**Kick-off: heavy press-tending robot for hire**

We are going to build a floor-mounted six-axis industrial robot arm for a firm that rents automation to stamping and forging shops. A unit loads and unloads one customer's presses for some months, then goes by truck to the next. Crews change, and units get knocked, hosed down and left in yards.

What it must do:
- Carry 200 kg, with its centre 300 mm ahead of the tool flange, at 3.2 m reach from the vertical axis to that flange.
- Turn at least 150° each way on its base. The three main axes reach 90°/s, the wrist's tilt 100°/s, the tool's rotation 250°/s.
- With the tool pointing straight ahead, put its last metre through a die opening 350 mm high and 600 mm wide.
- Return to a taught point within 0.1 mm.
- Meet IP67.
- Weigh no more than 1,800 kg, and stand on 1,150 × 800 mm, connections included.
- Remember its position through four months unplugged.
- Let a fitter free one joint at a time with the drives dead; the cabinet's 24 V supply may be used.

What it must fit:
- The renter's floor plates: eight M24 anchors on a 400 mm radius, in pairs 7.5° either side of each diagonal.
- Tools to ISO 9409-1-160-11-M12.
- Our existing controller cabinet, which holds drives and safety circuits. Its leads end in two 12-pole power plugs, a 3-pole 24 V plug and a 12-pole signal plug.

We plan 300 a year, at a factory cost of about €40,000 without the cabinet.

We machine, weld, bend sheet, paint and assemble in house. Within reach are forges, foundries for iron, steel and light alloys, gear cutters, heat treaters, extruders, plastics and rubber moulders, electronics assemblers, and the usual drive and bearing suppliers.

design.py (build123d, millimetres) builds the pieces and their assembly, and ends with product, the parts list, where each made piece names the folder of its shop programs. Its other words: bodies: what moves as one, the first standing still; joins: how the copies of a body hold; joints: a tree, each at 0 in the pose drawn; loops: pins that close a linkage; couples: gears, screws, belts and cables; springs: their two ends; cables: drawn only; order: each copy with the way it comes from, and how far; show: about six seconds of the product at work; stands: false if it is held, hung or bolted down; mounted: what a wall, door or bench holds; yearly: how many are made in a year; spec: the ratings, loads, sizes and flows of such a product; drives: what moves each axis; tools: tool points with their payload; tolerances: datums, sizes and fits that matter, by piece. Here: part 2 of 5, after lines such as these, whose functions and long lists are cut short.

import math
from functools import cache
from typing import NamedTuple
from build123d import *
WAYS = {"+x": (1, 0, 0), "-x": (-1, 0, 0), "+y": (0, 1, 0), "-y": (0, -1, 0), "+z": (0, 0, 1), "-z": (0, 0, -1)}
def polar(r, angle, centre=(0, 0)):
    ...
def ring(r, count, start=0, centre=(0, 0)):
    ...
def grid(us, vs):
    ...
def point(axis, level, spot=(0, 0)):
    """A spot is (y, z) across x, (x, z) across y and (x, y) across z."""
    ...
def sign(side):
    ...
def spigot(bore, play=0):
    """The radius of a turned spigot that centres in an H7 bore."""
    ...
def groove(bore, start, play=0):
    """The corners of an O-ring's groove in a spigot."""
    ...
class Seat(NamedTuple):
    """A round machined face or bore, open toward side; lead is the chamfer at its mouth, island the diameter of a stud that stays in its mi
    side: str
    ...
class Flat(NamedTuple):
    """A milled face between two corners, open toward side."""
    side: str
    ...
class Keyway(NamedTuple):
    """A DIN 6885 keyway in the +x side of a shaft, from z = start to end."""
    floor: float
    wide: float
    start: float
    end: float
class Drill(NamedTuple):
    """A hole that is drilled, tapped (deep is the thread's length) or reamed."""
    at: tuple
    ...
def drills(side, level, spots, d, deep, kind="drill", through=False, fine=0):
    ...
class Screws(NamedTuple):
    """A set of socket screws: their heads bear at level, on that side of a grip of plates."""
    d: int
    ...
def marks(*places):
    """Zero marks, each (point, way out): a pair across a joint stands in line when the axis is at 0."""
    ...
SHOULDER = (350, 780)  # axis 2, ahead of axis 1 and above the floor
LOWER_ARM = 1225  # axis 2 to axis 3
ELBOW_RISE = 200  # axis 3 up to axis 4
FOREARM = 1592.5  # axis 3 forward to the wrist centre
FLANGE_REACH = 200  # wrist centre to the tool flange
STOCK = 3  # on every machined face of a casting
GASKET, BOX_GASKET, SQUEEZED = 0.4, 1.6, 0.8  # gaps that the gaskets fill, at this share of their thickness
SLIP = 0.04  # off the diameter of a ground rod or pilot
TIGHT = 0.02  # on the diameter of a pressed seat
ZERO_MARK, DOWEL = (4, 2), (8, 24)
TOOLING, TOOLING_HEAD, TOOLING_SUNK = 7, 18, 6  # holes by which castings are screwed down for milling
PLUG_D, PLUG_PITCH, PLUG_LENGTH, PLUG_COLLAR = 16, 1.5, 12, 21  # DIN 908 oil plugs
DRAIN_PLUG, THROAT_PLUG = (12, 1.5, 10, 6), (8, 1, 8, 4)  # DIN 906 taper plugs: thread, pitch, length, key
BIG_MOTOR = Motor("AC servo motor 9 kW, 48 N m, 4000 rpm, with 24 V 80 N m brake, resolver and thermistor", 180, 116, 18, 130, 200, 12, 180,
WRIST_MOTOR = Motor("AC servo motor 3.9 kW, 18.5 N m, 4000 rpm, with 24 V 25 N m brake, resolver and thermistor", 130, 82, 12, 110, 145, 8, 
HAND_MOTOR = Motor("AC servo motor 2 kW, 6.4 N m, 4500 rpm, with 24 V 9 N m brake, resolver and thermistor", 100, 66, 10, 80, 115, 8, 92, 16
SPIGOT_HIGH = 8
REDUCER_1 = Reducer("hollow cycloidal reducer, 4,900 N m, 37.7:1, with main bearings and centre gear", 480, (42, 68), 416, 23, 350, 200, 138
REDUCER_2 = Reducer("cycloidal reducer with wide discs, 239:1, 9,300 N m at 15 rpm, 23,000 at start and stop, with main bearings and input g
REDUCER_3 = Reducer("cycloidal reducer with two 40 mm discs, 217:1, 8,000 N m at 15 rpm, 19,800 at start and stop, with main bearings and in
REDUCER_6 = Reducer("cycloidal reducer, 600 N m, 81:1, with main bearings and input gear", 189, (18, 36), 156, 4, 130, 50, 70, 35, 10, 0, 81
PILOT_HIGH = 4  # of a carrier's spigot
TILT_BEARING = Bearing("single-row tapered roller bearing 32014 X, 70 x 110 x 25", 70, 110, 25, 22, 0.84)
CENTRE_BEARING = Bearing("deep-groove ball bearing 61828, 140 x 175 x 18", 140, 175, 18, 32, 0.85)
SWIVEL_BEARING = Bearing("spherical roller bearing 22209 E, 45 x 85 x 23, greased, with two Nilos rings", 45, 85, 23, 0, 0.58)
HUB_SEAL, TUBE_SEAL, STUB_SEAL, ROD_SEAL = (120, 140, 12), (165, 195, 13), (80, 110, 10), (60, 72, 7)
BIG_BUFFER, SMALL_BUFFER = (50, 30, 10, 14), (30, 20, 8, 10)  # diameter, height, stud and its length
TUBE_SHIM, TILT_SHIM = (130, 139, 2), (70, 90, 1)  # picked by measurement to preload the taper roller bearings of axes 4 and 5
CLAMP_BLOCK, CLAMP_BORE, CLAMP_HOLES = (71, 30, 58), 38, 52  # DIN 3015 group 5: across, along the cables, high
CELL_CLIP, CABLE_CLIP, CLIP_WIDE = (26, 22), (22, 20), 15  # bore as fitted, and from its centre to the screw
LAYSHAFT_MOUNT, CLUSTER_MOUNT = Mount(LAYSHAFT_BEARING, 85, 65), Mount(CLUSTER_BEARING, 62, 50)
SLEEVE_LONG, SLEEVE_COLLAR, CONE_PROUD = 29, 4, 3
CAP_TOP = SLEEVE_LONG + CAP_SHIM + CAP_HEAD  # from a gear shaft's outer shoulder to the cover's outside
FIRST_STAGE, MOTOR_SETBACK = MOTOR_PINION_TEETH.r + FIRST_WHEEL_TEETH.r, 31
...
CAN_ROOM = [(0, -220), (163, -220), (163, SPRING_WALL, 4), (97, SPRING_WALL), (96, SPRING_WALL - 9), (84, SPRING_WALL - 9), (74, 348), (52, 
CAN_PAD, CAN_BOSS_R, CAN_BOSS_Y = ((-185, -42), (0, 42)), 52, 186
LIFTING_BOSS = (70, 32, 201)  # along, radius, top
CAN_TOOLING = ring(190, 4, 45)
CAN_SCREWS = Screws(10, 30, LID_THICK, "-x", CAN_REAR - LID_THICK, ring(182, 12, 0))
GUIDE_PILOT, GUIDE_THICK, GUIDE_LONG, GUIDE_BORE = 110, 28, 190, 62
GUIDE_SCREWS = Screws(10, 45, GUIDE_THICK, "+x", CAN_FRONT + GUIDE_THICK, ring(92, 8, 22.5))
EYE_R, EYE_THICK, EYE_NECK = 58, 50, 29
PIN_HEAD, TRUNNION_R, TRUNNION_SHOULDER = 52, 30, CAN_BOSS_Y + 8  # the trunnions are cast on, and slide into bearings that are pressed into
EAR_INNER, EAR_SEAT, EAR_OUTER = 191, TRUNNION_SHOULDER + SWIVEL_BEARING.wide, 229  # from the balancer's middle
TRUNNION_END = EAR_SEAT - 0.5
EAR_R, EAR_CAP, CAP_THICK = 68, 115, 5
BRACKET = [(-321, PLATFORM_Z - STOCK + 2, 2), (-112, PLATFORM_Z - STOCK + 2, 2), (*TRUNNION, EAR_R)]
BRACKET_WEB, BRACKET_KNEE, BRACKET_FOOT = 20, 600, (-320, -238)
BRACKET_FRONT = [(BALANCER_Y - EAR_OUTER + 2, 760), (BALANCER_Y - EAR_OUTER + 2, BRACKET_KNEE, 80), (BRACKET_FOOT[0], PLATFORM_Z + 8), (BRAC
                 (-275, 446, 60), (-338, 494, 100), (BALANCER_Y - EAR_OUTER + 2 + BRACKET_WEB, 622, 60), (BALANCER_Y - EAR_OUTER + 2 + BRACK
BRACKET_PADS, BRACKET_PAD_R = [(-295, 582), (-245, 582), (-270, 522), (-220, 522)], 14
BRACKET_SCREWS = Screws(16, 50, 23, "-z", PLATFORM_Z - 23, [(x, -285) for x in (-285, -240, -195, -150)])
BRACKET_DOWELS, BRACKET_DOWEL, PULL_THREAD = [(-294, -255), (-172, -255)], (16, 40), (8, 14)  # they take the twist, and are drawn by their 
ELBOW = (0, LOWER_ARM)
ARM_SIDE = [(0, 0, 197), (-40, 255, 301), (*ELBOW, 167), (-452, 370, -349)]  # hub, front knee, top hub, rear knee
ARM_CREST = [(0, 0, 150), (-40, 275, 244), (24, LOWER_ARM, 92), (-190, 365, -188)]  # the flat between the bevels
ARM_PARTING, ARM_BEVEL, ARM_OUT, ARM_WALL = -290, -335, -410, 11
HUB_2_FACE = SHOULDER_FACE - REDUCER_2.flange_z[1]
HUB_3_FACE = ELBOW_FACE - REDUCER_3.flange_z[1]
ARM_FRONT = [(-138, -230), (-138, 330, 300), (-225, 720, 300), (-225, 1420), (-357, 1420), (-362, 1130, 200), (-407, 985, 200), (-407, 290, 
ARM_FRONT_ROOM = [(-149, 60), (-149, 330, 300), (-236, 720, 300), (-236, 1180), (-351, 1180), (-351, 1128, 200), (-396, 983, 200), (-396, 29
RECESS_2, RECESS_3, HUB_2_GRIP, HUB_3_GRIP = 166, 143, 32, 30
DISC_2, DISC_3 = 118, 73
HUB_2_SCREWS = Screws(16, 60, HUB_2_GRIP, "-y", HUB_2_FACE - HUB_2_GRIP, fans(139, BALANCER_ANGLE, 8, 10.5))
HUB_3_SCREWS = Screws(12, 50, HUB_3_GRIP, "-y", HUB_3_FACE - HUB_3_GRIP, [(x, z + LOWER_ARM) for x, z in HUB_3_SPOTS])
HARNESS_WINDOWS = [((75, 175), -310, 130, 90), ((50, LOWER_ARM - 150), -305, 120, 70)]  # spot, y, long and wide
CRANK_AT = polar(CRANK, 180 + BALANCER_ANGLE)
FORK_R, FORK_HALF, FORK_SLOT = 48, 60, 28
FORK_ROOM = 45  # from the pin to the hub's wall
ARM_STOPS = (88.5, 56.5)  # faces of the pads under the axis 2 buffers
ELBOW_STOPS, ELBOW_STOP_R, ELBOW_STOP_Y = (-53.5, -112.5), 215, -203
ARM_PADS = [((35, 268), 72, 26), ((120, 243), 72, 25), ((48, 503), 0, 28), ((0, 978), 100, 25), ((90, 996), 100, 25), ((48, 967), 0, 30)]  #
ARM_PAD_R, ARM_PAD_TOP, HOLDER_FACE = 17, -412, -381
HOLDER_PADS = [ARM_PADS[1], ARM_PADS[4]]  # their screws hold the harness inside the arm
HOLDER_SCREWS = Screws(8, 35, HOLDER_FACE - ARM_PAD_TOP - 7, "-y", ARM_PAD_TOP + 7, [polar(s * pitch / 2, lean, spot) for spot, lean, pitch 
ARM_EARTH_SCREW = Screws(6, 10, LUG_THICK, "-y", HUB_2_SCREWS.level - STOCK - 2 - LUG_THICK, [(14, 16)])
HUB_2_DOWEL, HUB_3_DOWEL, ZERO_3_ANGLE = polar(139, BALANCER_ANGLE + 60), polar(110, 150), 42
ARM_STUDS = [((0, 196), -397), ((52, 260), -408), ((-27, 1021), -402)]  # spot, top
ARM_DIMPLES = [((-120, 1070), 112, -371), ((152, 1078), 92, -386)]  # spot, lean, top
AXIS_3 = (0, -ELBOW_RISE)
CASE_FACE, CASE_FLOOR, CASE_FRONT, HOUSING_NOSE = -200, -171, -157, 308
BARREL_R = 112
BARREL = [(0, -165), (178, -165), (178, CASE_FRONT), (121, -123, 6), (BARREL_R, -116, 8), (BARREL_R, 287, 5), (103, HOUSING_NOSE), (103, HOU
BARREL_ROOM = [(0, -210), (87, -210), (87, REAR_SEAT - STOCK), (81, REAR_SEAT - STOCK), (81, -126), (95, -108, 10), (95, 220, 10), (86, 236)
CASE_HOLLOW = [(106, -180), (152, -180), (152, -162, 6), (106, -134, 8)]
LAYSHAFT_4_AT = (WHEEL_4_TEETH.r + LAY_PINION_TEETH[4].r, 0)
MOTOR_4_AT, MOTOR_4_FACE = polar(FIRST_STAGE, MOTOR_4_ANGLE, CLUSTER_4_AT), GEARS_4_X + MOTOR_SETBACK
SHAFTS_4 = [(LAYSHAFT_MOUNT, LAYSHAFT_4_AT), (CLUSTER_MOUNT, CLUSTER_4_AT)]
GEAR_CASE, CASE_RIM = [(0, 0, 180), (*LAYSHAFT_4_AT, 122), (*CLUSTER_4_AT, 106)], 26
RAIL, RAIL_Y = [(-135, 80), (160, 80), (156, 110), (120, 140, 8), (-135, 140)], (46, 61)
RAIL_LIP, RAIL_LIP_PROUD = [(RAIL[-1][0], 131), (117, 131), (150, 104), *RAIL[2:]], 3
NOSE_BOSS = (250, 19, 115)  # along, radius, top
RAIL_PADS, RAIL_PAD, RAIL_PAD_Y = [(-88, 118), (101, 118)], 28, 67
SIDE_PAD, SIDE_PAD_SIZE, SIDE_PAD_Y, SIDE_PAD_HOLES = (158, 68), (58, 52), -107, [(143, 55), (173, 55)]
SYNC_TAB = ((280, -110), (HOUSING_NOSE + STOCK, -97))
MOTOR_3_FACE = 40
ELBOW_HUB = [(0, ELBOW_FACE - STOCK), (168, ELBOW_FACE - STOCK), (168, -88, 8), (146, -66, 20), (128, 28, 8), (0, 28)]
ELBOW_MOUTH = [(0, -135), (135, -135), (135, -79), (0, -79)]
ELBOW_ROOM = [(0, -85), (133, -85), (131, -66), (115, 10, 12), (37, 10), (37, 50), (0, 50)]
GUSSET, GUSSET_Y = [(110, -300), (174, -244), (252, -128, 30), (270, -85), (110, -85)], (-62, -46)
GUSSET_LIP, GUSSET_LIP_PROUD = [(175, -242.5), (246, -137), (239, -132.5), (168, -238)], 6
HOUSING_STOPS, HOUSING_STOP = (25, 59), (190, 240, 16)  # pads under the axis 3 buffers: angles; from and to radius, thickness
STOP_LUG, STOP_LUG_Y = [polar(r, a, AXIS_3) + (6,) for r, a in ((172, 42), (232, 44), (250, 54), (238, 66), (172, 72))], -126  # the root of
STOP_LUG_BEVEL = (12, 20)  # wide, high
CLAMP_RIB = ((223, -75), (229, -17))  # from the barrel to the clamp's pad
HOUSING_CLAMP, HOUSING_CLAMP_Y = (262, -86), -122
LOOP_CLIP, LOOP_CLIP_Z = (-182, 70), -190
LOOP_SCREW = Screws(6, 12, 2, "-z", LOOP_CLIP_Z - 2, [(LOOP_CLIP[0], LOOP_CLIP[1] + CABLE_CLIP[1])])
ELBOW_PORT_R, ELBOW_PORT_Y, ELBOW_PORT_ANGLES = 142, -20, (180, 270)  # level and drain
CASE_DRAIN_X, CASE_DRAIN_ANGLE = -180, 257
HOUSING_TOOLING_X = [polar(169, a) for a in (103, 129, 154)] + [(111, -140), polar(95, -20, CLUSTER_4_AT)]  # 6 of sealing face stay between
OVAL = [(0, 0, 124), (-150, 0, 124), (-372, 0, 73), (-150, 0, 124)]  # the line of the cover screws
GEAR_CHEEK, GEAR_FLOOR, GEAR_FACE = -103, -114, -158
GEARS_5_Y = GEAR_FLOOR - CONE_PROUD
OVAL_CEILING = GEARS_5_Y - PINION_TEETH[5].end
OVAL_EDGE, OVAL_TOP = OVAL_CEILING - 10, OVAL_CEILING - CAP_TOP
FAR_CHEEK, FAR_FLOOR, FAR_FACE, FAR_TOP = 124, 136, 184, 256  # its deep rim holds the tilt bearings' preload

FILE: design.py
def on_oval(x):
    """Height of the screw line at x."""
    (_, _, big), (middle, _, _), (rear, _, small) = OVAL[:3]
    slope = math.asin((big - small) / (middle - rear))
    if x > 0 or x < rear - small * math.sin(slope):
        return math.sqrt(big ** 2 - x ** 2 if x > 0 else small ** 2 - (x - rear) ** 2)
    return min(big, big / math.cos(slope) + (x - middle) * math.tan(slope))


OVAL_SCREWS = Screws(8, 80, 60, "-y", GEAR_FACE - 60, [(OVAL[0][2], 0)] + [(x, s * on_oval(x)) for x in (113, 80, 33, -20, -71, -126, -178, -229, -287, -347, -384, -413, -439) for s in (1, -1)])
OVAL_DOWELS = [(58, on_oval(58)), (58, -on_oval(58)), (OVAL[2][0] - OVAL[2][2], 0)]
OVAL_PLUGS, OVAL_PAD_HOLES = [((-212, 32), OVAL_TOP + 6), ((-46, -96), OVAL_TOP + 18)], [(-99, 40), (-99, -40)]
OVAL_PAD_BOSS = (11, 20)  # radius and thickness of the bosses that keep those blind holes out of the oil
LAYSHAFT_5_AT = (-OUTPUT_TEETH.r - LAY_PINION_TEETH[5].r, 0)
CLUSTER_5_AT = (LAYSHAFT_5_AT[0] - LAY_WHEEL_TEETH[5].r - PINION_TEETH[5].r, 0)
MOTOR_5_AT, MOTOR_5_FACE = (CLUSTER_5_AT[0] - FIRST_STAGE, 0), GEARS_5_Y + MOTOR_SETBACK
SHAFTS_5 = [(LAYSHAFT_MOUNT, LAYSHAFT_5_AT), (CLUSTER_MOUNT, CLUSTER_5_AT)]
MOTOR_5_SCREWS = WRIST_MOTOR.screws("+y", MOTOR_5_FACE, MOTOR_5_AT, 25)
TILT_FACE, TILT_PILOT = -96, 70
OUTPUT_SHOULDER = TILT_FACE - OVAL_CEILING
OUTPUT_GEAR = [(0, -5), ((TILT_PILOT - SLIP) / 2, -5, 1), ((TILT_PILOT - SLIP) / 2, 0), (HUB_SEAL[0] / 2, 0, 1.5), (HUB_SEAL[0] / 2, OUTPUT_TEETH.start), (OUTPUT_TEETH.tip, OUTPUT_TEETH.start), (OUTPUT_TEETH.tip, OUTPUT_TEETH.end),
               (39, OUTPUT_TEETH.end), (39, OUTPUT_SHOULDER - TILT_SHIM[2]), ((TILT_BEARING.bore + TIGHT) / 2, OUTPUT_SHOULDER - TILT_SHIM[2]), ((TILT_BEARING.bore + TIGHT) / 2, OUTPUT_SHOULDER + TILT_BEARING.wide, 1), (0, OUTPUT_SHOULDER + TILT_BEARING.wide)]
OUTPUT_SCREWS = Screws(12, 55, OUTPUT_POCKET[2], "-y", TILT_FACE - OUTPUT_POCKET[2], ring(49.5, 12, 15))
OUTPUT_DOWEL = (24, 0)
TILT_CAP, CAP_HOLES = 130, 40  # the holes take a pin wrench
FAR_OVAL, FAR_ROOM, FAR_WALL = [(0, 0, 113), (MOTOR_5_AT[0], 0, 113)], 17, 6
FAR_SCREWS = Screws(6, 20, 8.5, "+y", FAR_FACE + 8.5, [polar(104.5, a) for a in (-90, -45, 0, 45, 90)] + [polar(104.5, a, MOTOR_5_AT) for a in (90, 135, 180, 225, 270)] + grid((-89, -178, -267), (-104.5, 104.5)))
STUB_SEAT, STUB_FACE, TILT_FAR_FACE = 82, FAR_FLOOR + 2, 119
STUB_PILOT, STUB_GROOVE = 84, 5
STUB_SHOULDER = STUB_FACE - STUB_SEAT - TILT_BEARING.wide
STUB = [(26, -8, 3), (66, -8, 1), (66, 0), (spigot(STUB_PILOT), 0), *groove(STUB_PILOT, STUB_GROOVE), (spigot(STUB_PILOT), 13, 1), (STUB_SEAL[0] / 2, 13), (STUB_SEAL[0] / 2, STUB_SHOULDER, 1), ((TILT_BEARING.bore + TIGHT) / 2, STUB_SHOULDER),
        ((TILT_BEARING.bore + TIGHT) / 2, STUB_SHOULDER + TILT_BEARING.wide, 1), (26, STUB_SHOULDER + TILT_BEARING.wide, 3)]
STUB_SCREWS = Screws(8, 20, 8, "+y", STUB_FACE + 8, ring(56, 6, 30))
FAR_CLIP_SCREW = Screws(6, 12, 2, "+y", FAR_FLOOR + 2, [(-170, -CABLE_CLIP[1])])
WRIST_TOOLING_X, WRIST_TOOLING_Y, TOOLING_BOSS_R = ring(48, 8, 22.5), grid((6, -100), (-131, 131)), 11  # the latter lie in bosses, with 6 of sealing face between each and the oil
CARRIER_6_X = 160
TILT_FRONT, TILT_REAR, MOTOR_6_FACE = CARRIER_6_X - REDUCER_6.flange_z[1], -70, 66
TILT = [(0, TILT_REAR - STOCK), (92, TILT_REAR - STOCK), (92, -56, 3), (85, -50, 4), (85, 62, 10), (96, 92, 10), (96, TILT_FRONT + STOCK), (0, TILT_FRONT + STOCK)]
TILT_ROOM = [(0, -80), (77, -80), (77, MOTOR_6_FACE + 3, 3), (63, MOTOR_6_FACE + 3), (63, MOTOR_6_FACE - STOCK), (25, MOTOR_6_FACE - STOCK), (25, 88), (75, 88, 2), (75, 135), (0, 135)]
TILT_BOSS, TILT_PAD_Y, TILT_PORT_X = 66, -68, 95
RING_6_SCREWS = Screws(8, 30, 18, "+x", TILT_FRONT + 18, ring(86, 16, 11.25))
MOTOR_6_SCREWS = HAND_MOTOR.screws("-x", MOTOR_6_FACE, (0, 0), 20)
HOOD_SCREWS = Screws(5, 12, 4 + GASKET, "-x", TILT_REAR - GASKET - 4, ring(85, 6, 30))
HOOD = [(72, 0), (92, 0), (92, 4), (76, 4, 3), (73, 100, 20), (0, 102), (0, 98), (69, 96, 16)]
TOOL_THICK = FLANGE_REACH - CARRIER_6_X
TOOL_FLANGE = [(0, PILOT_HIGH + 1), (REDUCER_6.pilot / 2, PILOT_HIGH + 1), (REDUCER_6.pilot / 2, 0, 0.5), (80, 0), (100, 18), (100, TOOL_THICK, 1.5), (50, TOOL_THICK, 1), (50, TOOL_THICK - 8), (0, TOOL_THICK - 8)]
TOOL_HOLES = ring(80, 12, 90)  # ISO 9409-1-160-11-M12: the first is the dowel hole
TOOL_DOWEL = (56, 0)
TOOL_SCREWS = Screws(8, 35, 23, "+x", CARRIER_6_X + 23, ring(39, 12, 15))

# ---------------------------------------------------------------- where the links stand

GROUND = Location()
ARM = Location(point("y", 0, SHOULDER))
HOUSING = ARM * Location((0, 0, LOWER_ARM + ELBOW_RISE))
WRIST = HOUSING * Location((FOREARM, 0, 0))
BALANCER = Location(point("y", BALANCER_Y, TRUNNION), (0, -BALANCER_ANGLE, 0))


# ---------------------------------------------------------------- sketches and features

CUT, KEEP = Mode.SUBTRACT, Mode.INTERSECT


def outline(corners):
    """A closed sketch through corners (u, v) or (u, v, radius)."""
    spots, ends = [Vector(c[0], c[1]) for c in corners], []
    for k, corner in enumerate(corners):
        back, ahead = (spots[k - 1] - spots[k]).normalized(), (spots[(k + 1) % len(spots)] - spots[k]).normalized()
        leg = corner[2] / math.tan(math.radians(back.get_angle(ahead)) / 2) if len(corner) > 2 else 0
        ends.append((spots[k] + back * leg, -back, spots[k] + ahead * leg))
    return joined(ends)


def belt(circles, inset=0):
    """A sketch drawn anticlockwise round circles (u, v, r), as a belt runs; a negative radius bends it inward."""
    spans = []
    for (u0, v0, r0), (u1, v1, r1) in zip(circles, circles[1:] + circles[:1]):
        turn = math.degrees(math.atan2(v1 - v0, u1 - u0) + math.asin((r0 - r1) / math.hypot(u1 - u0, v1 - v0))) - 90
        spans.append((Vector(polar(r0 - inset, turn, (u0, v0))), Vector(polar(r1 - inset, turn, (u1, v1)))))
    return joined([(before[1], before[1] - before[0], after[0]) for before, after in zip(spans[-1:] + spans, spans)])


def joined(bends):
    """A face from bends (start, direction, end) and the straights between them."""
    edges = []
    for (start, way, end), (following, _, _) in zip(bends, bends[1:] + bends[:1]):
        if (end - start).length > 1e-6:
            edges.append(Edge.make_tangent_arc(start, way, end))
        edges.append(Edge.make_line(end, following))
    return Face(Wire(edges))


def oblong(low, high, r=0):
    corners = [(low[0], low[1]), (high[0], low[1]), (high[0], high[1]), (low[0], high[1])]
    return outline([(*c, r) for c in corners] if r else corners)


def square(centre, wide, r=0, high=None):
    half = (wide / 2, (high or wide) / 2)
    return oblong((centre[0] - half[0], centre[1] - half[1]), (centre[0] + half[0], centre[1] + half[1]), r)


def disc(r, centre=(0, 0)):
    return Face(Wire.make_circle(r, Plane(Vector(centre))))


def slot(a, b, r):
    return belt([(*a, r), (*b, r)])


def pad(centre, angle, inner, outer, thick):
    """A radial plate with one face on the angle; the sign of thick says on which side it lies."""
    a, b = polar(inner, angle, centre), polar(outer, angle, centre)
    return outline([a, b, (*polar(thick, angle + 90, b), 4), polar(thick, angle + 90, a)])


def sector(centre, inner, outer, start, end):
    """A curved rib."""
    arcs = [[Vector(polar(r, a, centre)) for a in (start, (start + end) / 2, end)] for r in (inner, outer)]
    return Face(Wire([Edge.make_three_point_arc(*arcs[0]), Edge.make_line(arcs[0][2], arcs[1][2]), Edge.make_three_point_arc(*arcs[1][::-1]), Edge.make_line(arcs[1][0], arcs[0][0])]))


def shrunk(corners, by):
    """The corners of an anticlockwise outline, moved inward."""
    spots, moved = [Vector(c[0], c[1]) for c in corners], []
    for k, corner in enumerate(corners):
        a, b = (spots[k] - spots[k - 1]).normalized(), (spots[(k + 1) % len(spots)] - spots[k]).normalized()
        spot = spots[k] + Vector(-a.Y - b.Y, a.X + b.X) * (by / (1 + a.dot(b)))
        moved.append((spot.X, spot.Y, *[max(r - by * math.copysign(1, a.cross(b).Z), 3) for r in corner[2:]]))
    return moved


def chamfered(profile):
    """The points of a turned profile whose corners are (r, z) or (r, z, chamfer)."""
    points = []
    for k, corner in enumerate(profile):
        if len(corner) == 2:
            points.append(corner)
            continue
        for other in (profile[k - 1], profile[(k + 1) % len(profile)]):
            share = corner[2] / math.dist(corner[:2], other[:2])
            points.append(tuple(c + (o - c) * share for c, o in zip(corner[:2], other[:2])))
    return points


def across(axis, level):
    """The sketch plane across an axis."""
    return {"x": Plane.YZ.offset(level), "y": Plane.XZ.offset(-level), "z": Plane.XY.offset(level)}[axis[-1]]


def facing(at, out):
    """The plane at a point whose z points out."""
    out = Vector(out).normalized()
    return Plane(Vector(at), x_dir=Vector(0, 1, 0) if abs(out.X) > 1e-6 else Vector(1, 0, 0), z_dir=out)


def stand(side, level, spot=(0, 0), turn=0):
    """The place of a round piece whose z points to that side."""
    return facing(point(side, level, spot), WAYS[side]).location * Location((0, 0, 0), (0, 0, turn))


def aimed(place, target):
    """A place, turned about its z until its x looks toward another."""
    x, y, _ = (place.inverse() * target).position
    return place * Rot(0, 0, math.degrees(math.atan2(y, x)))


def prism(sketch, axis, start, end, mode=Mode.ADD):
    extrude(across(axis, start) * sketch, end - start, dir=WAYS["+" + axis], mode=mode)


def blend(axis, levels, mode=Mode.ADD, ruled=True):
    """A loft through sketches, each given as (level, sketch)."""
    loft([across(axis, level) * sketch for level, sketch in levels], ruled=ruled, mode=mode)


def spin(profile, axis="z", spot=(0, 0), mode=Mode.ADD):
    """A revolve of corners (r, level) or (r, level, radius)."""
    origin, way = point(axis, 0, spot), Vector(WAYS["+" + axis])
    radial = Vector(0, 0, -1) if axis != "z" else Vector(1, 0, 0)
    revolve(Plane(origin, x_dir=radial, z_dir=radial.cross(way)) * outline(profile), Axis(origin, way), mode=mode)


def boss(r, axis, root, top, spot=(0, 0), mode=Mode.ADD, edge=2):
    """A round boss with 2 degrees of draft and a rounded edge."""
    spin([(0, root), (r + abs(top - root) * math.tan(math.radians(2)), root), (r, top, edge) if edge else (r, top), (0, top)], axis, spot, mode)


def tool(cut):
    """The room that a seat, flat, keyway or hole takes out."""
    if isinstance(cut, Flat):
        return Solid.extrude(across(cut.side, cut.floor) * oblong(cut.low, cut.high), Vector(WAYS[cut.side]) * cut.deep)
    if isinstance(cut, Keyway):
        return Solid.extrude(across("x", cut.floor) * slot((0, cut.start + cut.wide / 2), (0, cut.end - cut.wide / 2), cut.wide / 2), (cut.wide, 0, 0))
    r = cut.d / 2
    if isinstance(cut, Seat):
        place = facing(point(cut.side, cut.floor, cut.spot), WAYS[cut.side])
        profile = [(0, 0), (r, 0), (r, cut.deep - cut.lead), *([(r + cut.lead, cut.deep)] if cut.lead else []), (0, cut.deep)]
        if stud := cut.island / 2:
            profile = [(stud, 0), (r, 0), (r, cut.deep), *([(stud - cut.lead, cut.deep)] if cut.lead else []), (stud, cut.deep - cut.lead)]
    else:
        place, core = facing(cut.at, cut.out), cut.core / 2
        step = [(core, -cut.deep), (core, -cut.drilled)] if cut.drilled > cut.deep else []
        profile = [(0, 0), (r, 0), (r, -cut.deep), *step, (0, -cut.drilled - (0 if cut.through else core * math.tan(math.radians(31))))]
    return place.location * Solid.revolve(Plane.XZ * outline(profile), 360, Axis.Z)


def machine(cuts):
    """Seats and faces first, then the holes."""
    for holes in (False, True):
        if tools := [tool(cut) for cut in cuts if isinstance(cut, Drill) == holes]:
            add(tools, mode=CUT)


def hollowed(skin, room):
    with BuildPart() as casting:
        add(skin)
        add(room, mode=CUT)
    return casting.part


def finished(casting, cuts):
    with BuildPart() as piece:
        add(casting)
        machine(cuts)
    return piece.part


def turned(profile, cuts=(), teeth=(), keyway=None):
    """A turned piece about z, with its holes, teeth and a keyway (width, reach from the axis) through its bore."""
    with BuildPart() as piece:
        spin(chamfered(profile))
        for gear in teeth:
            prism(Face(Wire.make_circle(gear.tip + 2), [toothed(gear, 0.1).outer_wire()]), "z", gear.start, gear.end, CUT)
        if keyway:
            prism(oblong((0, -keyway[0] / 2), (keyway[1], keyway[0] / 2)), "z", min(c[1] for c in profile), max(c[1] for c in profile), CUT)
        machine(cuts)
    return piece.part


def toothed(gear, over=0):
    """The outline of a spur gear, with a tooth on +x."""
    pressure = math.radians(20)
    base, tip = gear.r * math.cos(pressure), gear.tip + over
    half = (math.pi / 2 + 2 * gear.shift * math.tan(pressure) - gear.thinned / gear.module) / gear.count + math.tan(pressure) - pressure
    start = max(base, gear.root)
    flank = [(r, math.degrees(half - math.tan(a := math.acos(base / r)) + a)) for r in (start, start + 0.4 * (tip - start), tip)]
    fillet = math.degrees(0.35 * gear.module / gear.root) if base > gear.root else 0
    foot, edges = flank[0][1] + fillet, []
    for k in range(gear.count):
        middle, following = 360 * k / gear.count, 360 * (k + 1) / gear.count
        up, down = [Vector(polar(r, middle - a)) for r, a in flank], [Vector(polar(r, middle + a)) for r, a in flank[::-1]]
        feet = [Vector(polar(gear.root, a)) for a in (middle - foot, middle + foot, following - foot)]
        tooth = [Edge.make_three_point_arc(*up), Edge.make_line(up[2], down[0]), Edge.make_three_point_arc(*down)]
        if fillet:
            knees = [Vector(polar(gear.root + 0.14 * gear.module, middle + way * (flank[0][1] + fillet / 3))) for way in (-1, 1)]
            tooth = [Edge.make_three_point_arc(feet[0], knees[0], up[0]), *tooth, Edge.make_three_point_arc(down[2], knees[1], feet[1])]
        edges += tooth
        edges.append(Edge.make_line(feet[1], feet[2]))
    return Face(Wire(edges))


def meshing(driver, phase, toward, driven):
    """How far a gear is turned to mesh with a driver that stands at phase and has it in the direction toward."""
    return toward + 180 + (180 - driver.count * (phase - toward)) / driven.count


def flat_piece(sketch, thick, holes=(), windows=()):
    """A piece cut from sheet, lying on z = 0; holes are (spots, diameter)."""
    with BuildPart() as piece:
        extrude(sketch, thick, dir=(0, 0, 1))
        extrude([disc(d / 2, spot) for spots, d in holes for spot in spots] + list(windows), thick, dir=(0, 0, 1), mode=CUT)
    return piece.part


def bearing_seat(bearing, side, back, spot, mouth, relief=0, tight=2 * TIGHT):
    """The bore for a bearing's outer ring; a relief keeps its floor off the inner ring."""
    deep = sign(side) * (mouth - back)
    return [Seat(side, back, spot, bearing.od - tight, deep, 1)] + ([Seat(side, back - sign(side) * relief, spot, bearing.od - 10, relief)] if relief else [])


def cup_seat(mount, side, floor, spot):
    """The bore in a housing's floor for a gear shaft's inner cup."""
    return bearing_seat(mount.bearing, side, floor - sign(side) * (mount.bearing.wide - CONE_PROUD), spot, floor, 2)


def sleeve_seat(mount, side, ceiling, spot):
    """The bore for a sleeve and its cap, the face for the sleeve's collar inside the cover, and outside the lead-in for the cap's O-ring."""
    face, top, outward = ceiling - sign(side) * SLEEVE_COLLAR, ceiling - sign(side) * CAP_TOP, "-" + side[1]
    return [Seat(side, face, spot, mount.sleeve + 22, SLEEVE_COLLAR + 2), Seat(side, top - sign(side), spot, mount.sleeve, abs(face - top) + 1, 0.5), Seat(outward, top + sign(side) * 1.5, spot, mount.sleeve, 1.5, 1)]


def dowel_hole(side, level, spot):
    return drills(side, level, [spot], DOWEL[0], DOWEL[1] / 2 + 1, "ream")


def motor_seat(motor, side, face, centre, hole, deep):
    """The pilot bore for a motor's spigot, and the way for its shaft."""
    return [Seat(side, face - sign(side) * (SPIGOT_HIGH + 1), centre, motor.spigot, SPIGOT_HIGH + 1, 1), Seat(side, face - sign(side) * deep, centre, hole, deep)]


def motor_flat(motor, side, face, centre):
    half = motor.square / 2 + 10
    return Flat(side, face, (centre[0] - half, centre[1] - half), (centre[0] + half, centre[1] + half), STOCK + 0.5)


def tooling_holes(side, level, spots, deep):
    """Through holes in a face that is milled, sunk so that the cutter passes over the clamping screws."""
    cast = level + sign(side) * STOCK
    return drills(side, cast, spots, TOOLING_HEAD, STOCK + TOOLING_SUNK) + drills(side, cast, spots, TOOLING, deep + STOCK, through=True)


def tooling_ports(side, level, spots):
    """In a face that seals, those holes are then tapped under their counterbores, and plugged."""
    return drills(side, level - sign(side) * (TOOLING_SUNK + 1), spots, THROAT_PLUG[0], THROAT_PLUG[2] + 4, "tap", fine=THROAT_PLUG[1])


def oil_port(side, face, spot, wall):
    return [Seat(side, face, spot, PLUG_COLLAR + 7, 20), *drills(side, face, [spot], PLUG_D, wall, "tap", True, PLUG_PITCH)]


def taper_port(plug, at, out, wall):
    return Drill(tuple(at), tuple(out), plug[0], wall, "tap", True, plug[1])


def tangent(angle, way):
    """The direction in which a point at that angle moves about a crosswise axis: way 1 is anticlockwise."""
    return point("y", 0, polar(1, angle + 90 * way))


# ---------------------------------------------------------------- base and connection box


def lobes(rows, wall=0):
    return [(z, outline(shrunk([(-x, -y + sweep, 14), (-flat, -y, 40), (flat, -y, 40), (x, -y + sweep, 14), (x, y - sweep, 14), (flat, y, 40), (-flat, y, 40), (-x, y - sweep, 14)], wall))) for z, x, flat, y, sweep in rows]


def lowered(rows):
    """The rows of a lobe's room: open below, and a wall under its top."""
    return [(-10, *rows[0][1:]), *[(row[0] - 6, *row[1:]) for row in rows[1:-1]], (rows[-1][0] - BASE_WALL, *rows[-1][1:])]

@cache
def base_room():
    wall = BASE_WALL
    with BuildPart() as room:
        spin(BASE_ROOM)
        blend("z", lobes(lowered(SIDE_LOBES), wall))
        blend("z", [(z, oblong((150, -y + wall), (x - wall, y - wall), 14)) for z, x, y in lowered(FRONT_LOBE)])
        blend("z", [(z, oblong((REAR_FACE + 16, -y + 22), (x, y - 22), 10)) for z, x, y in lowered(REAR_NECK)])
        blend("z", [(z, oblong((REAR_FACE + 16, -y + 23), (x - wall, y - 23), 8)) for z, x, y in [(118, *REAR_FLANGE[0][1:]), (REAR_FLANGE[1][0] - 22, -326, REAR_FLANGE[1][2])]])
        prism(oblong(*REAR_WINDOW, 15), "x", REAR_FACE - 10, REAR_FACE + 30)
        with BuildPart(mode=Mode.PRIVATE) as pocket:
            blend("z", [(z, oblong((inner, -half), (outer, half), 3)) for z, inner, outer, half in BASE_RIB_CORE])
        with PolarLocations(0, BASE_RIBS, RIB_START):
            add(pocket.part)
    return room.part


@cache
def base_skin():
    with BuildPart() as skin:
        blend("z", [(z, square((0, 0), FOOT_SIZE[0] - 2 * inset, FOOT_CORNER - inset, FOOT_SIZE[1] - 2 * inset)) for z, inset in ((FOOT_Z[0], 0), (FOOT_Z[1] - 4, 0.7), (FOOT_Z[1], 4))])
        for a, b in zip(ANCHORS[::2], ANCHORS[1::2]):
            blend("z", [(-STOCK, slot(a, b, FOOT_PAD - 1)), (FOOT_Z[0], slot(a, b, FOOT_PAD))])
        for spot in ANCHORS:
            boss(ANCHOR_BOSS, "z", FOOT_Z[1] - 1, ANCHOR_TOP + STOCK, spot, edge=0)
        spin(BASE_DRUM)
        blend("z", lobes(SIDE_LOBES))
        blend("z", [(z, oblong((150, -y), (x, y), 26)) for z, x, y in FRONT_LOBE])
        for rows, start in ((REAR_NECK, FOOT_Z[0]), (REAR_FLANGE, REAR_FLANGE[0][0])):
            blend("z", [(z, oblong((REAR_FACE, -y), (x, y), 8)) for z, x, y in [(start, *rows[0][1:]), rows[1]]])
        with BuildPart(mode=Mode.PRIVATE) as rib:
            blend("z", [(z, oblong((inner, -half), (outer, half), 5)) for z, inner, outer, half in BASE_RIB])
        with PolarLocations(0, BASE_RIBS, RIB_START):
            add(rib.part)
        prism(outline(BASE_LUG), "y", -BASE_LUG_HALF, BASE_LUG_HALF)
        prism(oblong(*BASE_TAB, 2), "y", -BASE_TAB_HALF, BASE_TAB_HALF)
        for spot, root, top in BASE_STUDS:
            boss(BASE_STUD_R, "z", root, top, spot)
        prism(outline(SKIRT_NOTCH), "y", -FOOT_SIZE[1], FOOT_SIZE[1], CUT)
        boss(11, "y", 180, BASE_DRAIN.at[1], BASE_DRAIN.at[::2], edge=0)
    return skin.part


@cache
def base_casting():
    return hollowed(base_skin(), base_room())


BASE_CUTS = [
    *[Flat("-z", 0, (min(190 * u, 365 * u), min(190 * v, 365 * v)), (max(190 * u, 365 * u), max(190 * v, 365 * v))) for u, v in grid((-1, 1), (-1, 1))],
    Seat("-z", BASE_CEILING, (0, 0), 332, 6), Seat("-z", BASE_TOP, (0, 0), SLEEVE_PILOT, BASE_TOP - BASE_CEILING, 1),
    Seat("+z", BASE_TOP, (0, 0), 416, 6), Seat("+z", BASE_TOP - PILOT_HIGH - 1, (0, 0), REDUCER_1.pilot, PILOT_HIGH + 1, 1),
    *[Seat("+z", ANCHOR_TOP, spot, 44, 6) for spot in ANCHORS], *drills("+z", ANCHOR_TOP, ANCHORS, ANCHOR_HOLE, ANCHOR_TOP, through=True),
    *BASE_SCREWS.clear(), *SLEEVE_SCREWS.tapped(), *BOTTOM_SCREWS.tapped(), *BOX_SCREWS.tapped(16), *BASE_EARTH_SCREW.tapped(),
    *dowel_hole("+z", BASE_TOP, BASE_DOWEL), *marks(((BASE_TAB[0][0], 0, BASE_TAB[1][1] - 8), WAYS["-x"])),
    Drill(BASE_DRAIN.at, BASE_DRAIN.out, BASE_DRAIN.core, BASE_DRAIN_LONG), BASE_DRAIN]


def make_base():
    return finished(base_casting(), BASE_CUTS)


@cache
def box_room():
    thicker = BOX_REAR_WALL - BOX_WALL
    inside = [(x + shift, y, r) for (x, y, r), shift in zip(shrunk(BOX_PLAN, BOX_WALL + STOCK), (thicker, STOCK, STOCK, thicker))]
    rim = shrunk(BOX_PLAN, BOX_RIM + STOCK)
    with BuildPart() as room:
        blend("z", [(BOX_Z[0] + BOX_WALL, outline(inside)), (BOX_Z[1] - 28, outline(inside)), (BOX_Z[1] - 15, outline(rim)), (BOX_Z[1] + 10, outline(rim))])
        for spot, r in POSTS.items():
            boss(r, "z", BOX_Z[0], BOARD_Z + STOCK, spot, CUT, 0)
        prism(oblong(*GROMMET_WINDOW, 10), "x", BOX_FRONT - 30, BOX_FRONT + 10)
        prism(oblong(*BOX_WINDOW, 15), "x", BOX_REAR - 10, BOX_REAR + 30)
    return room.part


@cache
def box_casting():
    with BuildPart() as casting:
        prism(outline(BOX_PLAN), "z", BOX_Z[0], BOX_Z[1] + STOCK)
        for side in (-1, 1):
            prism(outline(BOX_CHEEK), "y", side * BOX_HALF, side * (BOX_HALF - BOX_WALL))
        add(box_room(), mode=CUT)
    return casting.part


BOX_CUTS = [
    Flat("+z", BOX_Z[1], (-660, -270), (-370, 270)), *[Seat("+z", BOARD_Z, spot, 20, 6) for spot in POSTS],
    Flat("-x", BOX_REAR, (PANEL[0][0] - 4, 0), (PANEL[1][0] + 4, 220)),
    *LID_SCREWS.tapped(), *BOARD_SCREWS.tapped(), *CELL_SCREW.tapped(), *EARTH_SCREW.tapped(), *PANEL_SCREWS.tapped(), *BOX_SCREWS.clear()]


def make_box():
    return finished(box_casting(), BOX_CUTS)


# ---------------------------------------------------------------- frame and bracket


def ear(way):
    """The boss that carries a trunnion bearing: way -1 is the near one."""
    outer = BALANCER_Y + way * EAR_OUTER
    boss(EAR_R - 7, "y", outer - way * 4, BALANCER_Y + way * (EAR_INNER - STOCK), TRUNNION, edge=0)
    boss(EAR_R - 5, "y", outer - way * 4, outer, TRUNNION, edge=1.5)
    prism(disc(36, TRUNNION), "y", outer + way, BALANCER_Y + way * (EAR_INNER - STOCK - 1), CUT)


def ear_cuts(way):
    inward, outward = ("-y", "+y")[::way]
    return [Seat(inward, BALANCER_Y + way * EAR_INNER, TRUNNION, 2 * EAR_R + 4, 6), Seat(inward, BALANCER_Y + way * EAR_SEAT, TRUNNION, SWIVEL_BEARING.od - 2 * TIGHT, EAR_SEAT - EAR_INNER, 1),
            Seat(outward, BALANCER_Y + way * (EAR_OUTER - CAP_THICK), TRUNNION, EAR_CAP, CAP_THICK, 0.5)]


@cache
def tray():
    with BuildPart() as hollow:
        prism(outline(TRAY_HOLLOW), "y", -500, 300)
        prism(outline(shrunk(TRAY_PLAN, TRAY_RIM)), "z", 240, 400, KEEP)
    with BuildPart() as lip:
        prism(outline(TRAY_SIDE), "y", -500, 300)
        prism(outline(TRAY_PLAN), "z", 300, 620, KEEP)
        add(hollow.part, mode=CUT)
    return lip.part


@cache
def frame_casting():
    with BuildPart() as casting:
        add(tray())
        spin(FRAME_DRUM)
        prism(outline(PLATFORM_RIB), "y", *PLATFORM_RIB_Y)
        prism(outline(WEB), "y", *WEB_Y)
        for spot in CORE_HOLES:
            prism(disc(CORE_HOLE_R, spot), "y", *WEB_Y, CUT)
        prism(outline(NEAR_WEB), "y", *NEAR_WEB_Y)
        prism(outline(FAR_FLANGE), "y", WEB_Y[1] - 1, FAR_FLANGE_Y)
        prism(outline(FAR_GUSSET), "x", *FAR_GUSSET_X)
        spin(SHOULDER_HUB, "y", SHOULDER)
        prism(outline(MOTOR_2_PAD), "y", WEB_Y[0], MOTOR_2_FACE + STOCK)
        prism(square(MOTOR_1_AT, BIG_MOTOR.square + 6, 24), "z", DECK_Z - 10, MOTOR_1_FACE + STOCK)
        boss(PINION_BOSS_R, "z", DECK_Z - 35, DECK_Z - 5, MOTOR_1_AT, edge=0)
        boss(DRUM_BOSS_R, "z", DECK_Z - 70, DECK_Z - 4, DRUM_BOSS, edge=4)
        prism(outline(REAR_RIB), "y", RIB_Y, WEB_Y[0] + 1)
        prism(outline(REAR_STRUT), "y", RIB_Y, RIB_Y + STRUT_THICK)
        prism(outline(MIDDLE_RIB), "y", MIDDLE_RIB_Y, WEB_Y[0] + 1)
        for angle, way in zip(FRAME_STOPS, (1, -1)):
            prism(pad(SHOULDER, angle, *STOP_PAD[:2], way * STOP_PAD[2]), "y", STOP_Y - BIG_BUFFER[0] / 2 + 1, WEB_Y[0] + 1)
            prism(pad(SHOULDER, angle, 180, STOP_PAD[0] + 10, way * STOP_PAD[2]), "y", SHOULDER_FACE + 8, WEB_Y[0] + 1)
        for gusset in STOP_GUSSETS:
            prism(outline(gusset), "y", *STOP_GUSSET_Y)
        prism(outline(STOP_BLOCK), "y", -STOP_BLOCK_HALF, STOP_BLOCK_HALF)
        prism(outline(CLAMP_POST), "y", *CLAMP_POST_Y)
        boss(WEB_BOSS_R, "y", WEB_Y[0] + 1, WEB_Y[0] - 8, WEB_BOSS)
        for spot in RIB_CLIP_SCREWS.spots:
            boss(10, "x", RIB_CLIP_X + 11, RIB_CLIP_X, spot)
        prism(belt(BRACKET), "y", BALANCER_Y + EAR_OUTER - 2 - BRACKET_WEB, BALANCER_Y + EAR_OUTER - 2)
        ear(1)
        spin(FRAME_ROOM, mode=CUT)
        spin(SHOULDER_ROOM, "y", SHOULDER, CUT)
        prism(disc(37, MOTOR_1_AT), "z", 390, 460, CUT)
        prism(disc(STOP_PIN_SHANK / 2 - STOCK, (STOP_PIN_X, 0)), "z", 340, 450, CUT)
        prism(square((STOP_PIN_X + 2, 0), 58, 14, 52), "z", STOP_PIN_Z + STOP_PIN_SOCKET + 1, 520, CUT)
    return casting.part


FRAME_CUTS = [
    Seat("-z", FRAME_FACE, (0, 0), 526, 6), Seat("-z", FRAME_FACE + 45, (0, 0), REDUCER_1.case, 45, 1),
    Seat("-z", CENTRE_BEARING_Z, (0, 0), 206, 6), *bearing_seat(CENTRE_BEARING, "-z", CENTRE_BEARING_Z + CENTRE_BEARING.wide, (0, 0), CENTRE_BEARING_Z, 2, tight=-SLIP),
    Seat("-z", DECK_SEAL_Z, (0, 0), HUB_SEAL[1], 15, 1), Seat("-z", DECK_Z + 1, (0, 0), 126, 12),
    Seat("-z", STOP_PIN_Z, (STOP_PIN_X, 0), 56, 6), Seat("-z", STOP_PIN_Z + STOP_PIN_SOCKET + 2, (STOP_PIN_X, 0), STOP_PIN_SHANK, STOP_PIN_SOCKET + 2, 1),
    *marks(((-FRAME_DRUM[1][0], 0, FRAME_FACE + 8), WAYS["-x"]), (point("y", STOP_Y - BIG_BUFFER[0] / 2 + 1, polar(STOP_PAD[0] + 8, ZERO_2_ANGLE, SHOULDER)), WAYS["-y"])),
    *BRACKET_SCREWS.seats(28, 6), *BRACKET_SCREWS.clear(), *drills("+z", PLATFORM_Z, BRACKET_DOWELS, BRACKET_DOWEL[0], BRACKET_SCREWS.grip + STOCK, "ream", True), *RING_1_SCREWS.tapped(),
    Flat("+z", PLATFORM_Z, (-345, -345), (-95, BRACKET_FOOT[1] + 4)), motor_flat(BIG_MOTOR, "+z", MOTOR_1_FACE, MOTOR_1_AT),
    *motor_seat(BIG_MOTOR, "+z", MOTOR_1_FACE, MOTOR_1_AT, 80, 42), *MOTOR_1_SCREWS.tapped(), *oil_port("+z", DECK_Z - 1, DECK_PLUG, 15),
    Seat("-y", SHOULDER_FACE, SHOULDER, 428, 6), Seat("-y", SHOULDER_FACE + 43, SHOULDER, REDUCER_2.case, 43, 1), *RING_2_SCREWS.tapped(),
    motor_flat(BIG_MOTOR, "+y", MOTOR_2_FACE, SHOULDER), *motor_seat(BIG_MOTOR, "+y", MOTOR_2_FACE, SHOULDER, 80, 32), *MOTOR_2_SCREWS.tapped(),
    *[cut for spot in SHOULDER_PLUGS for cut in oil_port("+y", WEB_Y[1] - 1, spot, 24)], *ear_cuts(1), *STAY_SCREWS.tapped(18), *RIB_CLIP_SCREWS.tapped(),
    *drills("+y", WEB_Y[1], FRAME_TOOLING_Y[:-2], TOOLING, 23, through=True), *drills("-y", NEAR_WEB_Y[0], FRAME_TOOLING_Y[-4:-2], TOOLING, NEAR_WEB_Y[1] - NEAR_WEB_Y[0], through=True),
    *drills("+y", BALANCER_Y + EAR_OUTER - 2, FRAME_TOOLING_Y[-2:], TOOLING, BRACKET_WEB, through=True),
    *drills("+z", PLATFORM_Z + STOCK, FRAME_TOOLING_Z[:-2], TOOLING, 62, through=True), *[Drill((x, y, 0.7 * x + 220), WAYS["+z"], TOOLING, 42, through=True) for x, y in FRAME_TOOLING_Z[-2:]]]


def make_frame():
    return finished(frame_casting(), FRAME_CUTS)


def bracket_face(z):
    """Where the bracket's leaning outer face lies at a height."""
    (knee_y, knee_z, _), (foot_y, foot_z) = BRACKET_FRONT[1:3]
    return round(foot_y + (knee_y - foot_y) * (z - foot_z) / (knee_z - foot_z))


@cache
def bracket_casting():
    with BuildPart() as casting:
        prism(outline(BRACKET_FRONT), "x", -430, -100)
        prism(belt(BRACKET), "y", -450, -230, KEEP)
        ear(-1)
        for x, z in BRACKET_PADS:
            boss(BRACKET_PAD_R, "y", bracket_face(z) + 14, bracket_face(z) - 12, (x, z))
        level = bracket_face(BRACKET_PADS[2][1])
        prism(slot(*BRACKET_PADS[2:], 5), "y", level + 8, level - 10)
    return casting.part


BRACKET_PAD_HOLES = [Drill((x, bracket_face(z) - 12, z), WAYS["-y"], 8, 14, "tap") for x, z in BRACKET_PADS]
BRACKET_CUTS = [Flat("-z", PLATFORM_Z, (-345, -345), (-90, -215)), *ear_cuts(-1), *BRACKET_SCREWS.tapped(), *drills("-z", PLATFORM_Z, BRACKET_DOWELS, BRACKET_DOWEL[0], BRACKET_DOWEL[1] / 2 + 1, "ream"),
                *[Drill(hole.at, hole.out, hole.core, 60, through=True) for hole in BRACKET_PAD_HOLES], *BRACKET_PAD_HOLES]


def make_bracket():
    return finished(bracket_casting(), BRACKET_CUTS)


# ---------------------------------------------------------------- balancer housing


@cache
def can_skin():
    along, r, top = LIFTING_BOSS
    with BuildPart() as skin:
        spin(CAN, "x")
        for way in (-1, 1):
            blend("y", [(way * 150, oblong(*CAN_PAD, 6)), (way * (CAN_BOSS_Y - 3), oblong((CAN_PAD[0][0] + 2, CAN_PAD[0][1] + 2), (CAN_PAD[1][0], CAN_PAD[1][1] - 2), 6))])
            boss(CAN_BOSS_R, "y", way * 150, way * CAN_BOSS_Y)
            boss(TRUNNION_R - 2, "y", way * 180, way * (TRUNNION_END + STOCK), edge=0)
        boss(r, "z", 160, top, (along, 0), edge=6)
    return skin.part


@cache
def can_casting():
    with BuildPart() as casting:
        add(can_skin())
        spin(CAN_ROOM, "x", mode=CUT)
    return casting.part


CAN_CUTS = [
    Seat("-x", CAN_REAR, (0, 0), 420, 6), *CAN_SCREWS.tapped(), Seat("+x", CAN_FRONT, (0, 0), 300, 6), Seat("+x", 347, (0, 0), GUIDE_PILOT, CAN_FRONT - 347, 1), *GUIDE_SCREWS.tapped(),
    *[cut for side in ("-y", "+y") for cut in (Seat(side, sign(side) * TRUNNION_END, (0, 0), 2 * TRUNNION_R, 6),
                                               Seat(side, sign(side) * TRUNNION_SHOULDER, (0, 0), 2 * TRUNNION_R + 30, TRUNNION_END - TRUNNION_SHOULDER, 1, SWIVEL_BEARING.bore - SLIP))],
    *drills("+z", LIFTING_BOSS[2], [(LIFTING_BOSS[0], 0)], 16, 24, "tap"), *tooling_holes("-x", CAN_REAR, CAN_TOOLING, 42)]


def make_balancer_housing():
    return finished(can_casting(), CAN_CUTS)


# ---------------------------------------------------------------- lower arm

FORK_CENTRE = polar(BALANCER_SPAN, 180 + BALANCER_ANGLE)  # the trunnions, about which the rod eye swings into the fork
FORK_FLOOR = EYE_X + EYE_R + 5


def arm_body(inset, front):
    """The bevelled beam, or with an inset the room inside it."""
    with BuildPart() as beam:
        blend("y", [(-120, belt(ARM_SIDE, inset + 16)), (-165, belt(ARM_SIDE, inset + 3)), (ARM_PARTING, belt(ARM_SIDE, inset)), (ARM_BEVEL + inset / 3, belt(ARM_SIDE, inset + 1.2)), (ARM_OUT + inset * 0.8, belt(ARM_CREST, inset / 2))])
        prism(outline(front), "x", -300, 350, KEEP)
    return beam.part


def recess(r, plate, floor, spot, centre_r):
    """A hub's recess, with the raised disc in its middle."""
    return [(0, floor - 2), (centre_r, floor - 2), (centre_r + 2, floor), (r - 4, floor, 5), (r, plate), (r, ARM_OUT - 20), (0, ARM_OUT - 20)], "y", spot


@cache
def arm_room():
    with BuildPart() as lower:
        spin(*recess(RECESS_2, -240, HUB_2_SCREWS.level - STOCK, (0, 0), DISC_2))
        prism(disc(FORK_FLOOR + 12, FORK_CENTRE), "y", -450, -140, CUT)
    with BuildPart() as room:
        add(arm_body(ARM_WALL, ARM_FRONT_ROOM))
        prism(disc(RECESS_2 + 13), "y", -450, -100, CUT)
        prism(disc(RECESS_3 + 12, ELBOW), "y", -450, -100, CUT)
        add(lower.part)
        spin(*recess(RECESS_3, -290, HUB_3_SCREWS.level - STOCK, ELBOW, DISC_3))
        for (x, z), y, long, wide in HARNESS_WINDOWS:
            prism(square((x - 15, y), long, 25, wide), "z", z - 65, z + 65)
        for spot, lean, _ in HOLDER_PADS:
            prism(slot(polar(12, lean, spot), polar(-12, lean, spot), 26), "y", ARM_OUT + 8, HOLDER_FACE, CUT)
    return room.part


@cache
def arm_skin():
    with BuildPart() as skin:
        add(arm_body(0, ARM_FRONT))
        boss(REDUCER_2.carrier / 2 + 2, "y", -145, HUB_2_FACE + STOCK, edge=0)
        boss(REDUCER_3.case / 2 + 7, "y", -220, HUB_3_FACE + STOCK, ELBOW, CUT, 0)
        boss(REDUCER_2.pilot / 2 - STOCK - 1, "y", HUB_2_FACE + 6, HUB_2_FACE - 18, mode=CUT, edge=6)
        boss(REDUCER_3.pilot / 2 - STOCK - 1, "y", HUB_3_FACE + 6, HUB_3_FACE - 16, ELBOW, CUT, 6)
        for spot, lean, pitch in ARM_PADS:
            ends = polar(pitch / 2, lean, spot), polar(-pitch / 2, lean, spot)
            blend("y", [(-396, slot(*ends, ARM_PAD_R + 2)), (ARM_PAD_TOP + 2, slot(*ends, ARM_PAD_R)), (ARM_PAD_TOP, slot(*ends, ARM_PAD_R - 2))])
        for spot, top in ARM_STUDS:
            boss(15, "y", top + 16, top, spot)
        for spot, lean, top in ARM_DIMPLES:
            ends = polar(18, lean, spot), polar(-18, lean, spot)
            blend("y", [(-345, slot(*ends, 9)), (top, slot(*ends, 7))])
    return skin.part

@cache
def arm_casting():
    with BuildPart() as casting:
        add(arm_skin())
        prism(belt([(*CRANK_AT, FORK_R), (0, 0, 165)]), "y", BALANCER_Y - FORK_HALF, BALANCER_Y + FORK_HALF)
        for angle, way in zip(ARM_STOPS, (-1, 1)):
            prism(pad((0, 0), angle, STOP_R - 26, STOP_R + 26, way * 22), "y", -142, STOP_Y + 26)
        prism(sector((0, 0), STOP_R - 8, STOP_R + 8, ARM_STOPS[1] + 2, ARM_STOPS[0] - 2), "y", -142, STOP_Y + 20)
        for angle, way in zip(ELBOW_STOPS, (-1, 1)):
            prism(pad(ELBOW, angle, ELBOW_STOP_R - 18, ELBOW_STOP_R + 18, way * 16), "y", -229, ELBOW_STOP_Y + 17)
        prism(sector(ELBOW, ELBOW_STOP_R - 6, ELBOW_STOP_R + 6, ELBOW_STOPS[1] + 2, ELBOW_STOPS[0] - 2), "y", -229, ELBOW_STOP_Y + 12)
        add(arm_room(), mode=CUT)
        prism(disc(FORK_FLOOR, FORK_CENTRE), "y", BALANCER_Y - FORK_SLOT, BALANCER_Y + FORK_SLOT, CUT)
        prism(disc(EYE_X + FORK_ROOM, FORK_CENTRE), "y", ARM_OUT, BALANCER_Y - FORK_HALF, CUT)
    return casting.part


ARM_BUFFERS = [(point("y", STOP_Y, polar(STOP_R, angle)), tangent(angle, way)) for angle, way in zip(ARM_STOPS, (1, -1))]
ARM_PAD_HOLES = [polar(s * pitch / 2, lean, spot) for spot, lean, pitch in ARM_PADS if (spot, lean, pitch) not in HOLDER_PADS for s in (-1, 1)]
ARM_CUTS = [
    Seat("+y", HUB_2_FACE, (0, 0), REDUCER_2.carrier + 12, 6), Seat("+y", HUB_2_FACE - PILOT_HIGH - 1, (0, 0), REDUCER_2.pilot, PILOT_HIGH + 1, 1),
    Seat("+y", HUB_3_FACE, ELBOW, REDUCER_3.case + 8, 6), Seat("+y", HUB_3_FACE - PILOT_HIGH - 1, ELBOW, REDUCER_3.pilot, PILOT_HIGH + 1, 1),
    *HUB_2_SCREWS.seats(25, 6), *HUB_3_SCREWS.seats(20, 6), *HUB_2_SCREWS.clear(), *HUB_3_SCREWS.clear(),
    Seat("-y", BALANCER_Y - FORK_SLOT + 1, CRANK_AT, PIN_HEAD, FORK_HALF - FORK_SLOT + 1, 0.5),
    Seat("+y", BALANCER_Y + FORK_HALF - 2, CRANK_AT, PIN_HEAD + 6, 4), Seat("+y", BALANCER_Y + FORK_SLOT - 1, CRANK_AT, PIN_HEAD, FORK_HALF - FORK_SLOT - 1, 0.5),
    *HOLDER_SCREWS.seats(15, HOLDER_SCREWS.level - ARM_PAD_TOP), *HOLDER_SCREWS.clear(), *ARM_EARTH_SCREW.tapped(),
    *dowel_hole("+y", HUB_2_FACE, HUB_2_DOWEL), *dowel_hole("+y", HUB_3_FACE, (HUB_3_DOWEL[0], HUB_3_DOWEL[1] + LOWER_ARM)),
    *marks(*[(point("y", y, polar(r, angle, hub)), point("y", 0, polar(1, angle))) for y, r, angle, hub in ((-170, ARM_SIDE[0][2] - 2, ZERO_2_ANGLE, (0, 0)), (-235, ARM_SIDE[2][2], ZERO_3_ANGLE, ELBOW))]),
    *drills("-y", BALANCER_Y - FORK_HALF, ring(35, 2, 90 + BALANCER_ANGLE, CRANK_AT), 5, 10, "tap"),
    *drills("-y", ARM_PAD_TOP, ARM_PAD_HOLES, 8, 10, "tap"), *[Drill(at, out, BIG_BUFFER[2], BIG_BUFFER[3] + 3, "tap") for at, out in ARM_BUFFERS]]


def make_lower_arm():
    return finished(arm_casting(), ARM_CUTS)


# ---------------------------------------------------------------- arm housing and its gear cover


@cache
def housing_casting():
    inner, outer, thick = HOUSING_STOP
    with BuildPart() as sump:
        spin(ELBOW_ROOM, "y", AXIS_3)
        prism(disc(BARREL_R - 3), "x", -200, 200, CUT)
        spin(ELBOW_MOUTH, "y", AXIS_3)
    with BuildPart() as hollow:
        spin(CASE_HOLLOW, "x")
        prism(disc(LAYSHAFT_MOUNT.boss + 2, LAYSHAFT_4_AT), "x", -200, -100, CUT)
        prism(belt(GEAR_CASE, CASE_RIM), "x", -220, CASE_FLOOR)
    with BuildPart() as casting:
        spin(BARREL, "x")
        blend("x", [(CASE_FACE - STOCK, belt(GEAR_CASE)), (CASE_FRONT - 4, belt(GEAR_CASE)), (CASE_FRONT, belt(GEAR_CASE, 3))])
        prism(disc(WRIST_MOTOR.corner, MOTOR_4_AT), "x", CASE_FLOOR + 1, MOTOR_4_FACE + STOCK)
        for mount, spot in SHAFTS_4:
            prism(disc(mount.boss, spot), "x", CASE_FLOOR + 1, MOTOR_4_FACE - 1)
        blend("y", [(-40, outline(STOP_LUG)), (STOP_LUG_Y + STOP_LUG_BEVEL[1], outline(STOP_LUG)), (STOP_LUG_Y, outline(shrunk(STOP_LUG, STOP_LUG_BEVEL[0])))])
        spin(ELBOW_HUB, "y", AXIS_3)
        prism(square(AXIS_3, BIG_MOTOR.square - 2, 24), "y", 14, MOTOR_3_FACE + STOCK)
        prism(outline(GUSSET), "y", *GUSSET_Y)
        prism(outline(GUSSET_LIP), "y", GUSSET_Y[0] - GUSSET_LIP_PROUD, GUSSET_Y[0] + 1)
        boss(NOSE_BOSS[1], "z", BARREL_R - 12, NOSE_BOSS[2], (NOSE_BOSS[0], 0))
        for way in (-1, 1):
            prism(outline(RAIL), "y", way * RAIL_Y[0], way * RAIL_Y[1])
            prism(outline(RAIL_LIP), "y", way * RAIL_Y[1], way * (RAIL_Y[1] + RAIL_LIP_PROUD))
            for spot in RAIL_PADS:
                prism(square(spot, RAIL_PAD, 4), "y", way * (RAIL_Y[0] + 1), way * RAIL_PAD_Y)
        prism(square(SIDE_PAD, SIDE_PAD_SIZE[0], 14, SIDE_PAD_SIZE[1]), "y", -50, SIDE_PAD_Y)
        prism(oblong(*SYNC_TAB, 2), "y", -12, 12)
        for angle, way in zip(HOUSING_STOPS, (1, -1)):
            prism(pad(AXIS_3, angle, inner, outer, way * thick), "y", ELBOW_STOP_Y - 17, -20)
        prism(sector(AXIS_3, inner + 4, inner + 18, HOUSING_STOPS[0] + 2, HOUSING_STOPS[1] - 2), "y", ELBOW_STOP_Y - 10, -20)
        prism(square(HOUSING_CLAMP, CLAMP_BLOCK[0] + 2, 4, CLAMP_BLOCK[1] + 6), "y", HOUSING_CLAMP_Y, HOUSING_CLAMP_Y + 14)
        prism(square(HOUSING_CLAMP, 16, 4, CLAMP_BLOCK[1] + 4), "y", HOUSING_CLAMP_Y + 1, -30)
        prism(oblong(*CLAMP_RIB, 2), "y", HOUSING_CLAMP_Y + 1, -78)
        boss(10, "z", -135, LOOP_CLIP_Z, LOOP_SCREW.spots[0])
        boss(12, "x", -120, -ELBOW_PORT_R, (ELBOW_PORT_Y, AXIS_3[1]))
        boss(12, "z", AXIS_3[1] - 120, AXIS_3[1] - ELBOW_PORT_R, (0, ELBOW_PORT_Y))
        spin(BARREL_ROOM, "x", mode=CUT)
        add(hollow.part, mode=CUT)
        add(sump.part, mode=CUT)
    return casting.part


HOUSING_BUFFERS = [(point("y", ELBOW_STOP_Y, polar(ELBOW_STOP_R, angle, AXIS_3)), tangent(angle, way)) for angle, way in zip(HOUSING_STOPS, (-1, 1))]
HOUSING_PORTS = [*[taper_port(DRAIN_PLUG, point("y", ELBOW_PORT_Y, polar(ELBOW_PORT_R, angle, AXIS_3)), point("y", 0, polar(1, angle)), 23) for angle in ELBOW_PORT_ANGLES],
                 taper_port(DRAIN_PLUG, point("x", CASE_DRAIN_X, polar(GEAR_CASE[0][2], CASE_DRAIN_ANGLE)), point("x", 0, polar(1, CASE_DRAIN_ANGLE)), CASE_RIM + 1)]
CASE_PORTS = tooling_ports("-x", CASE_FACE, HOUSING_TOOLING_X)
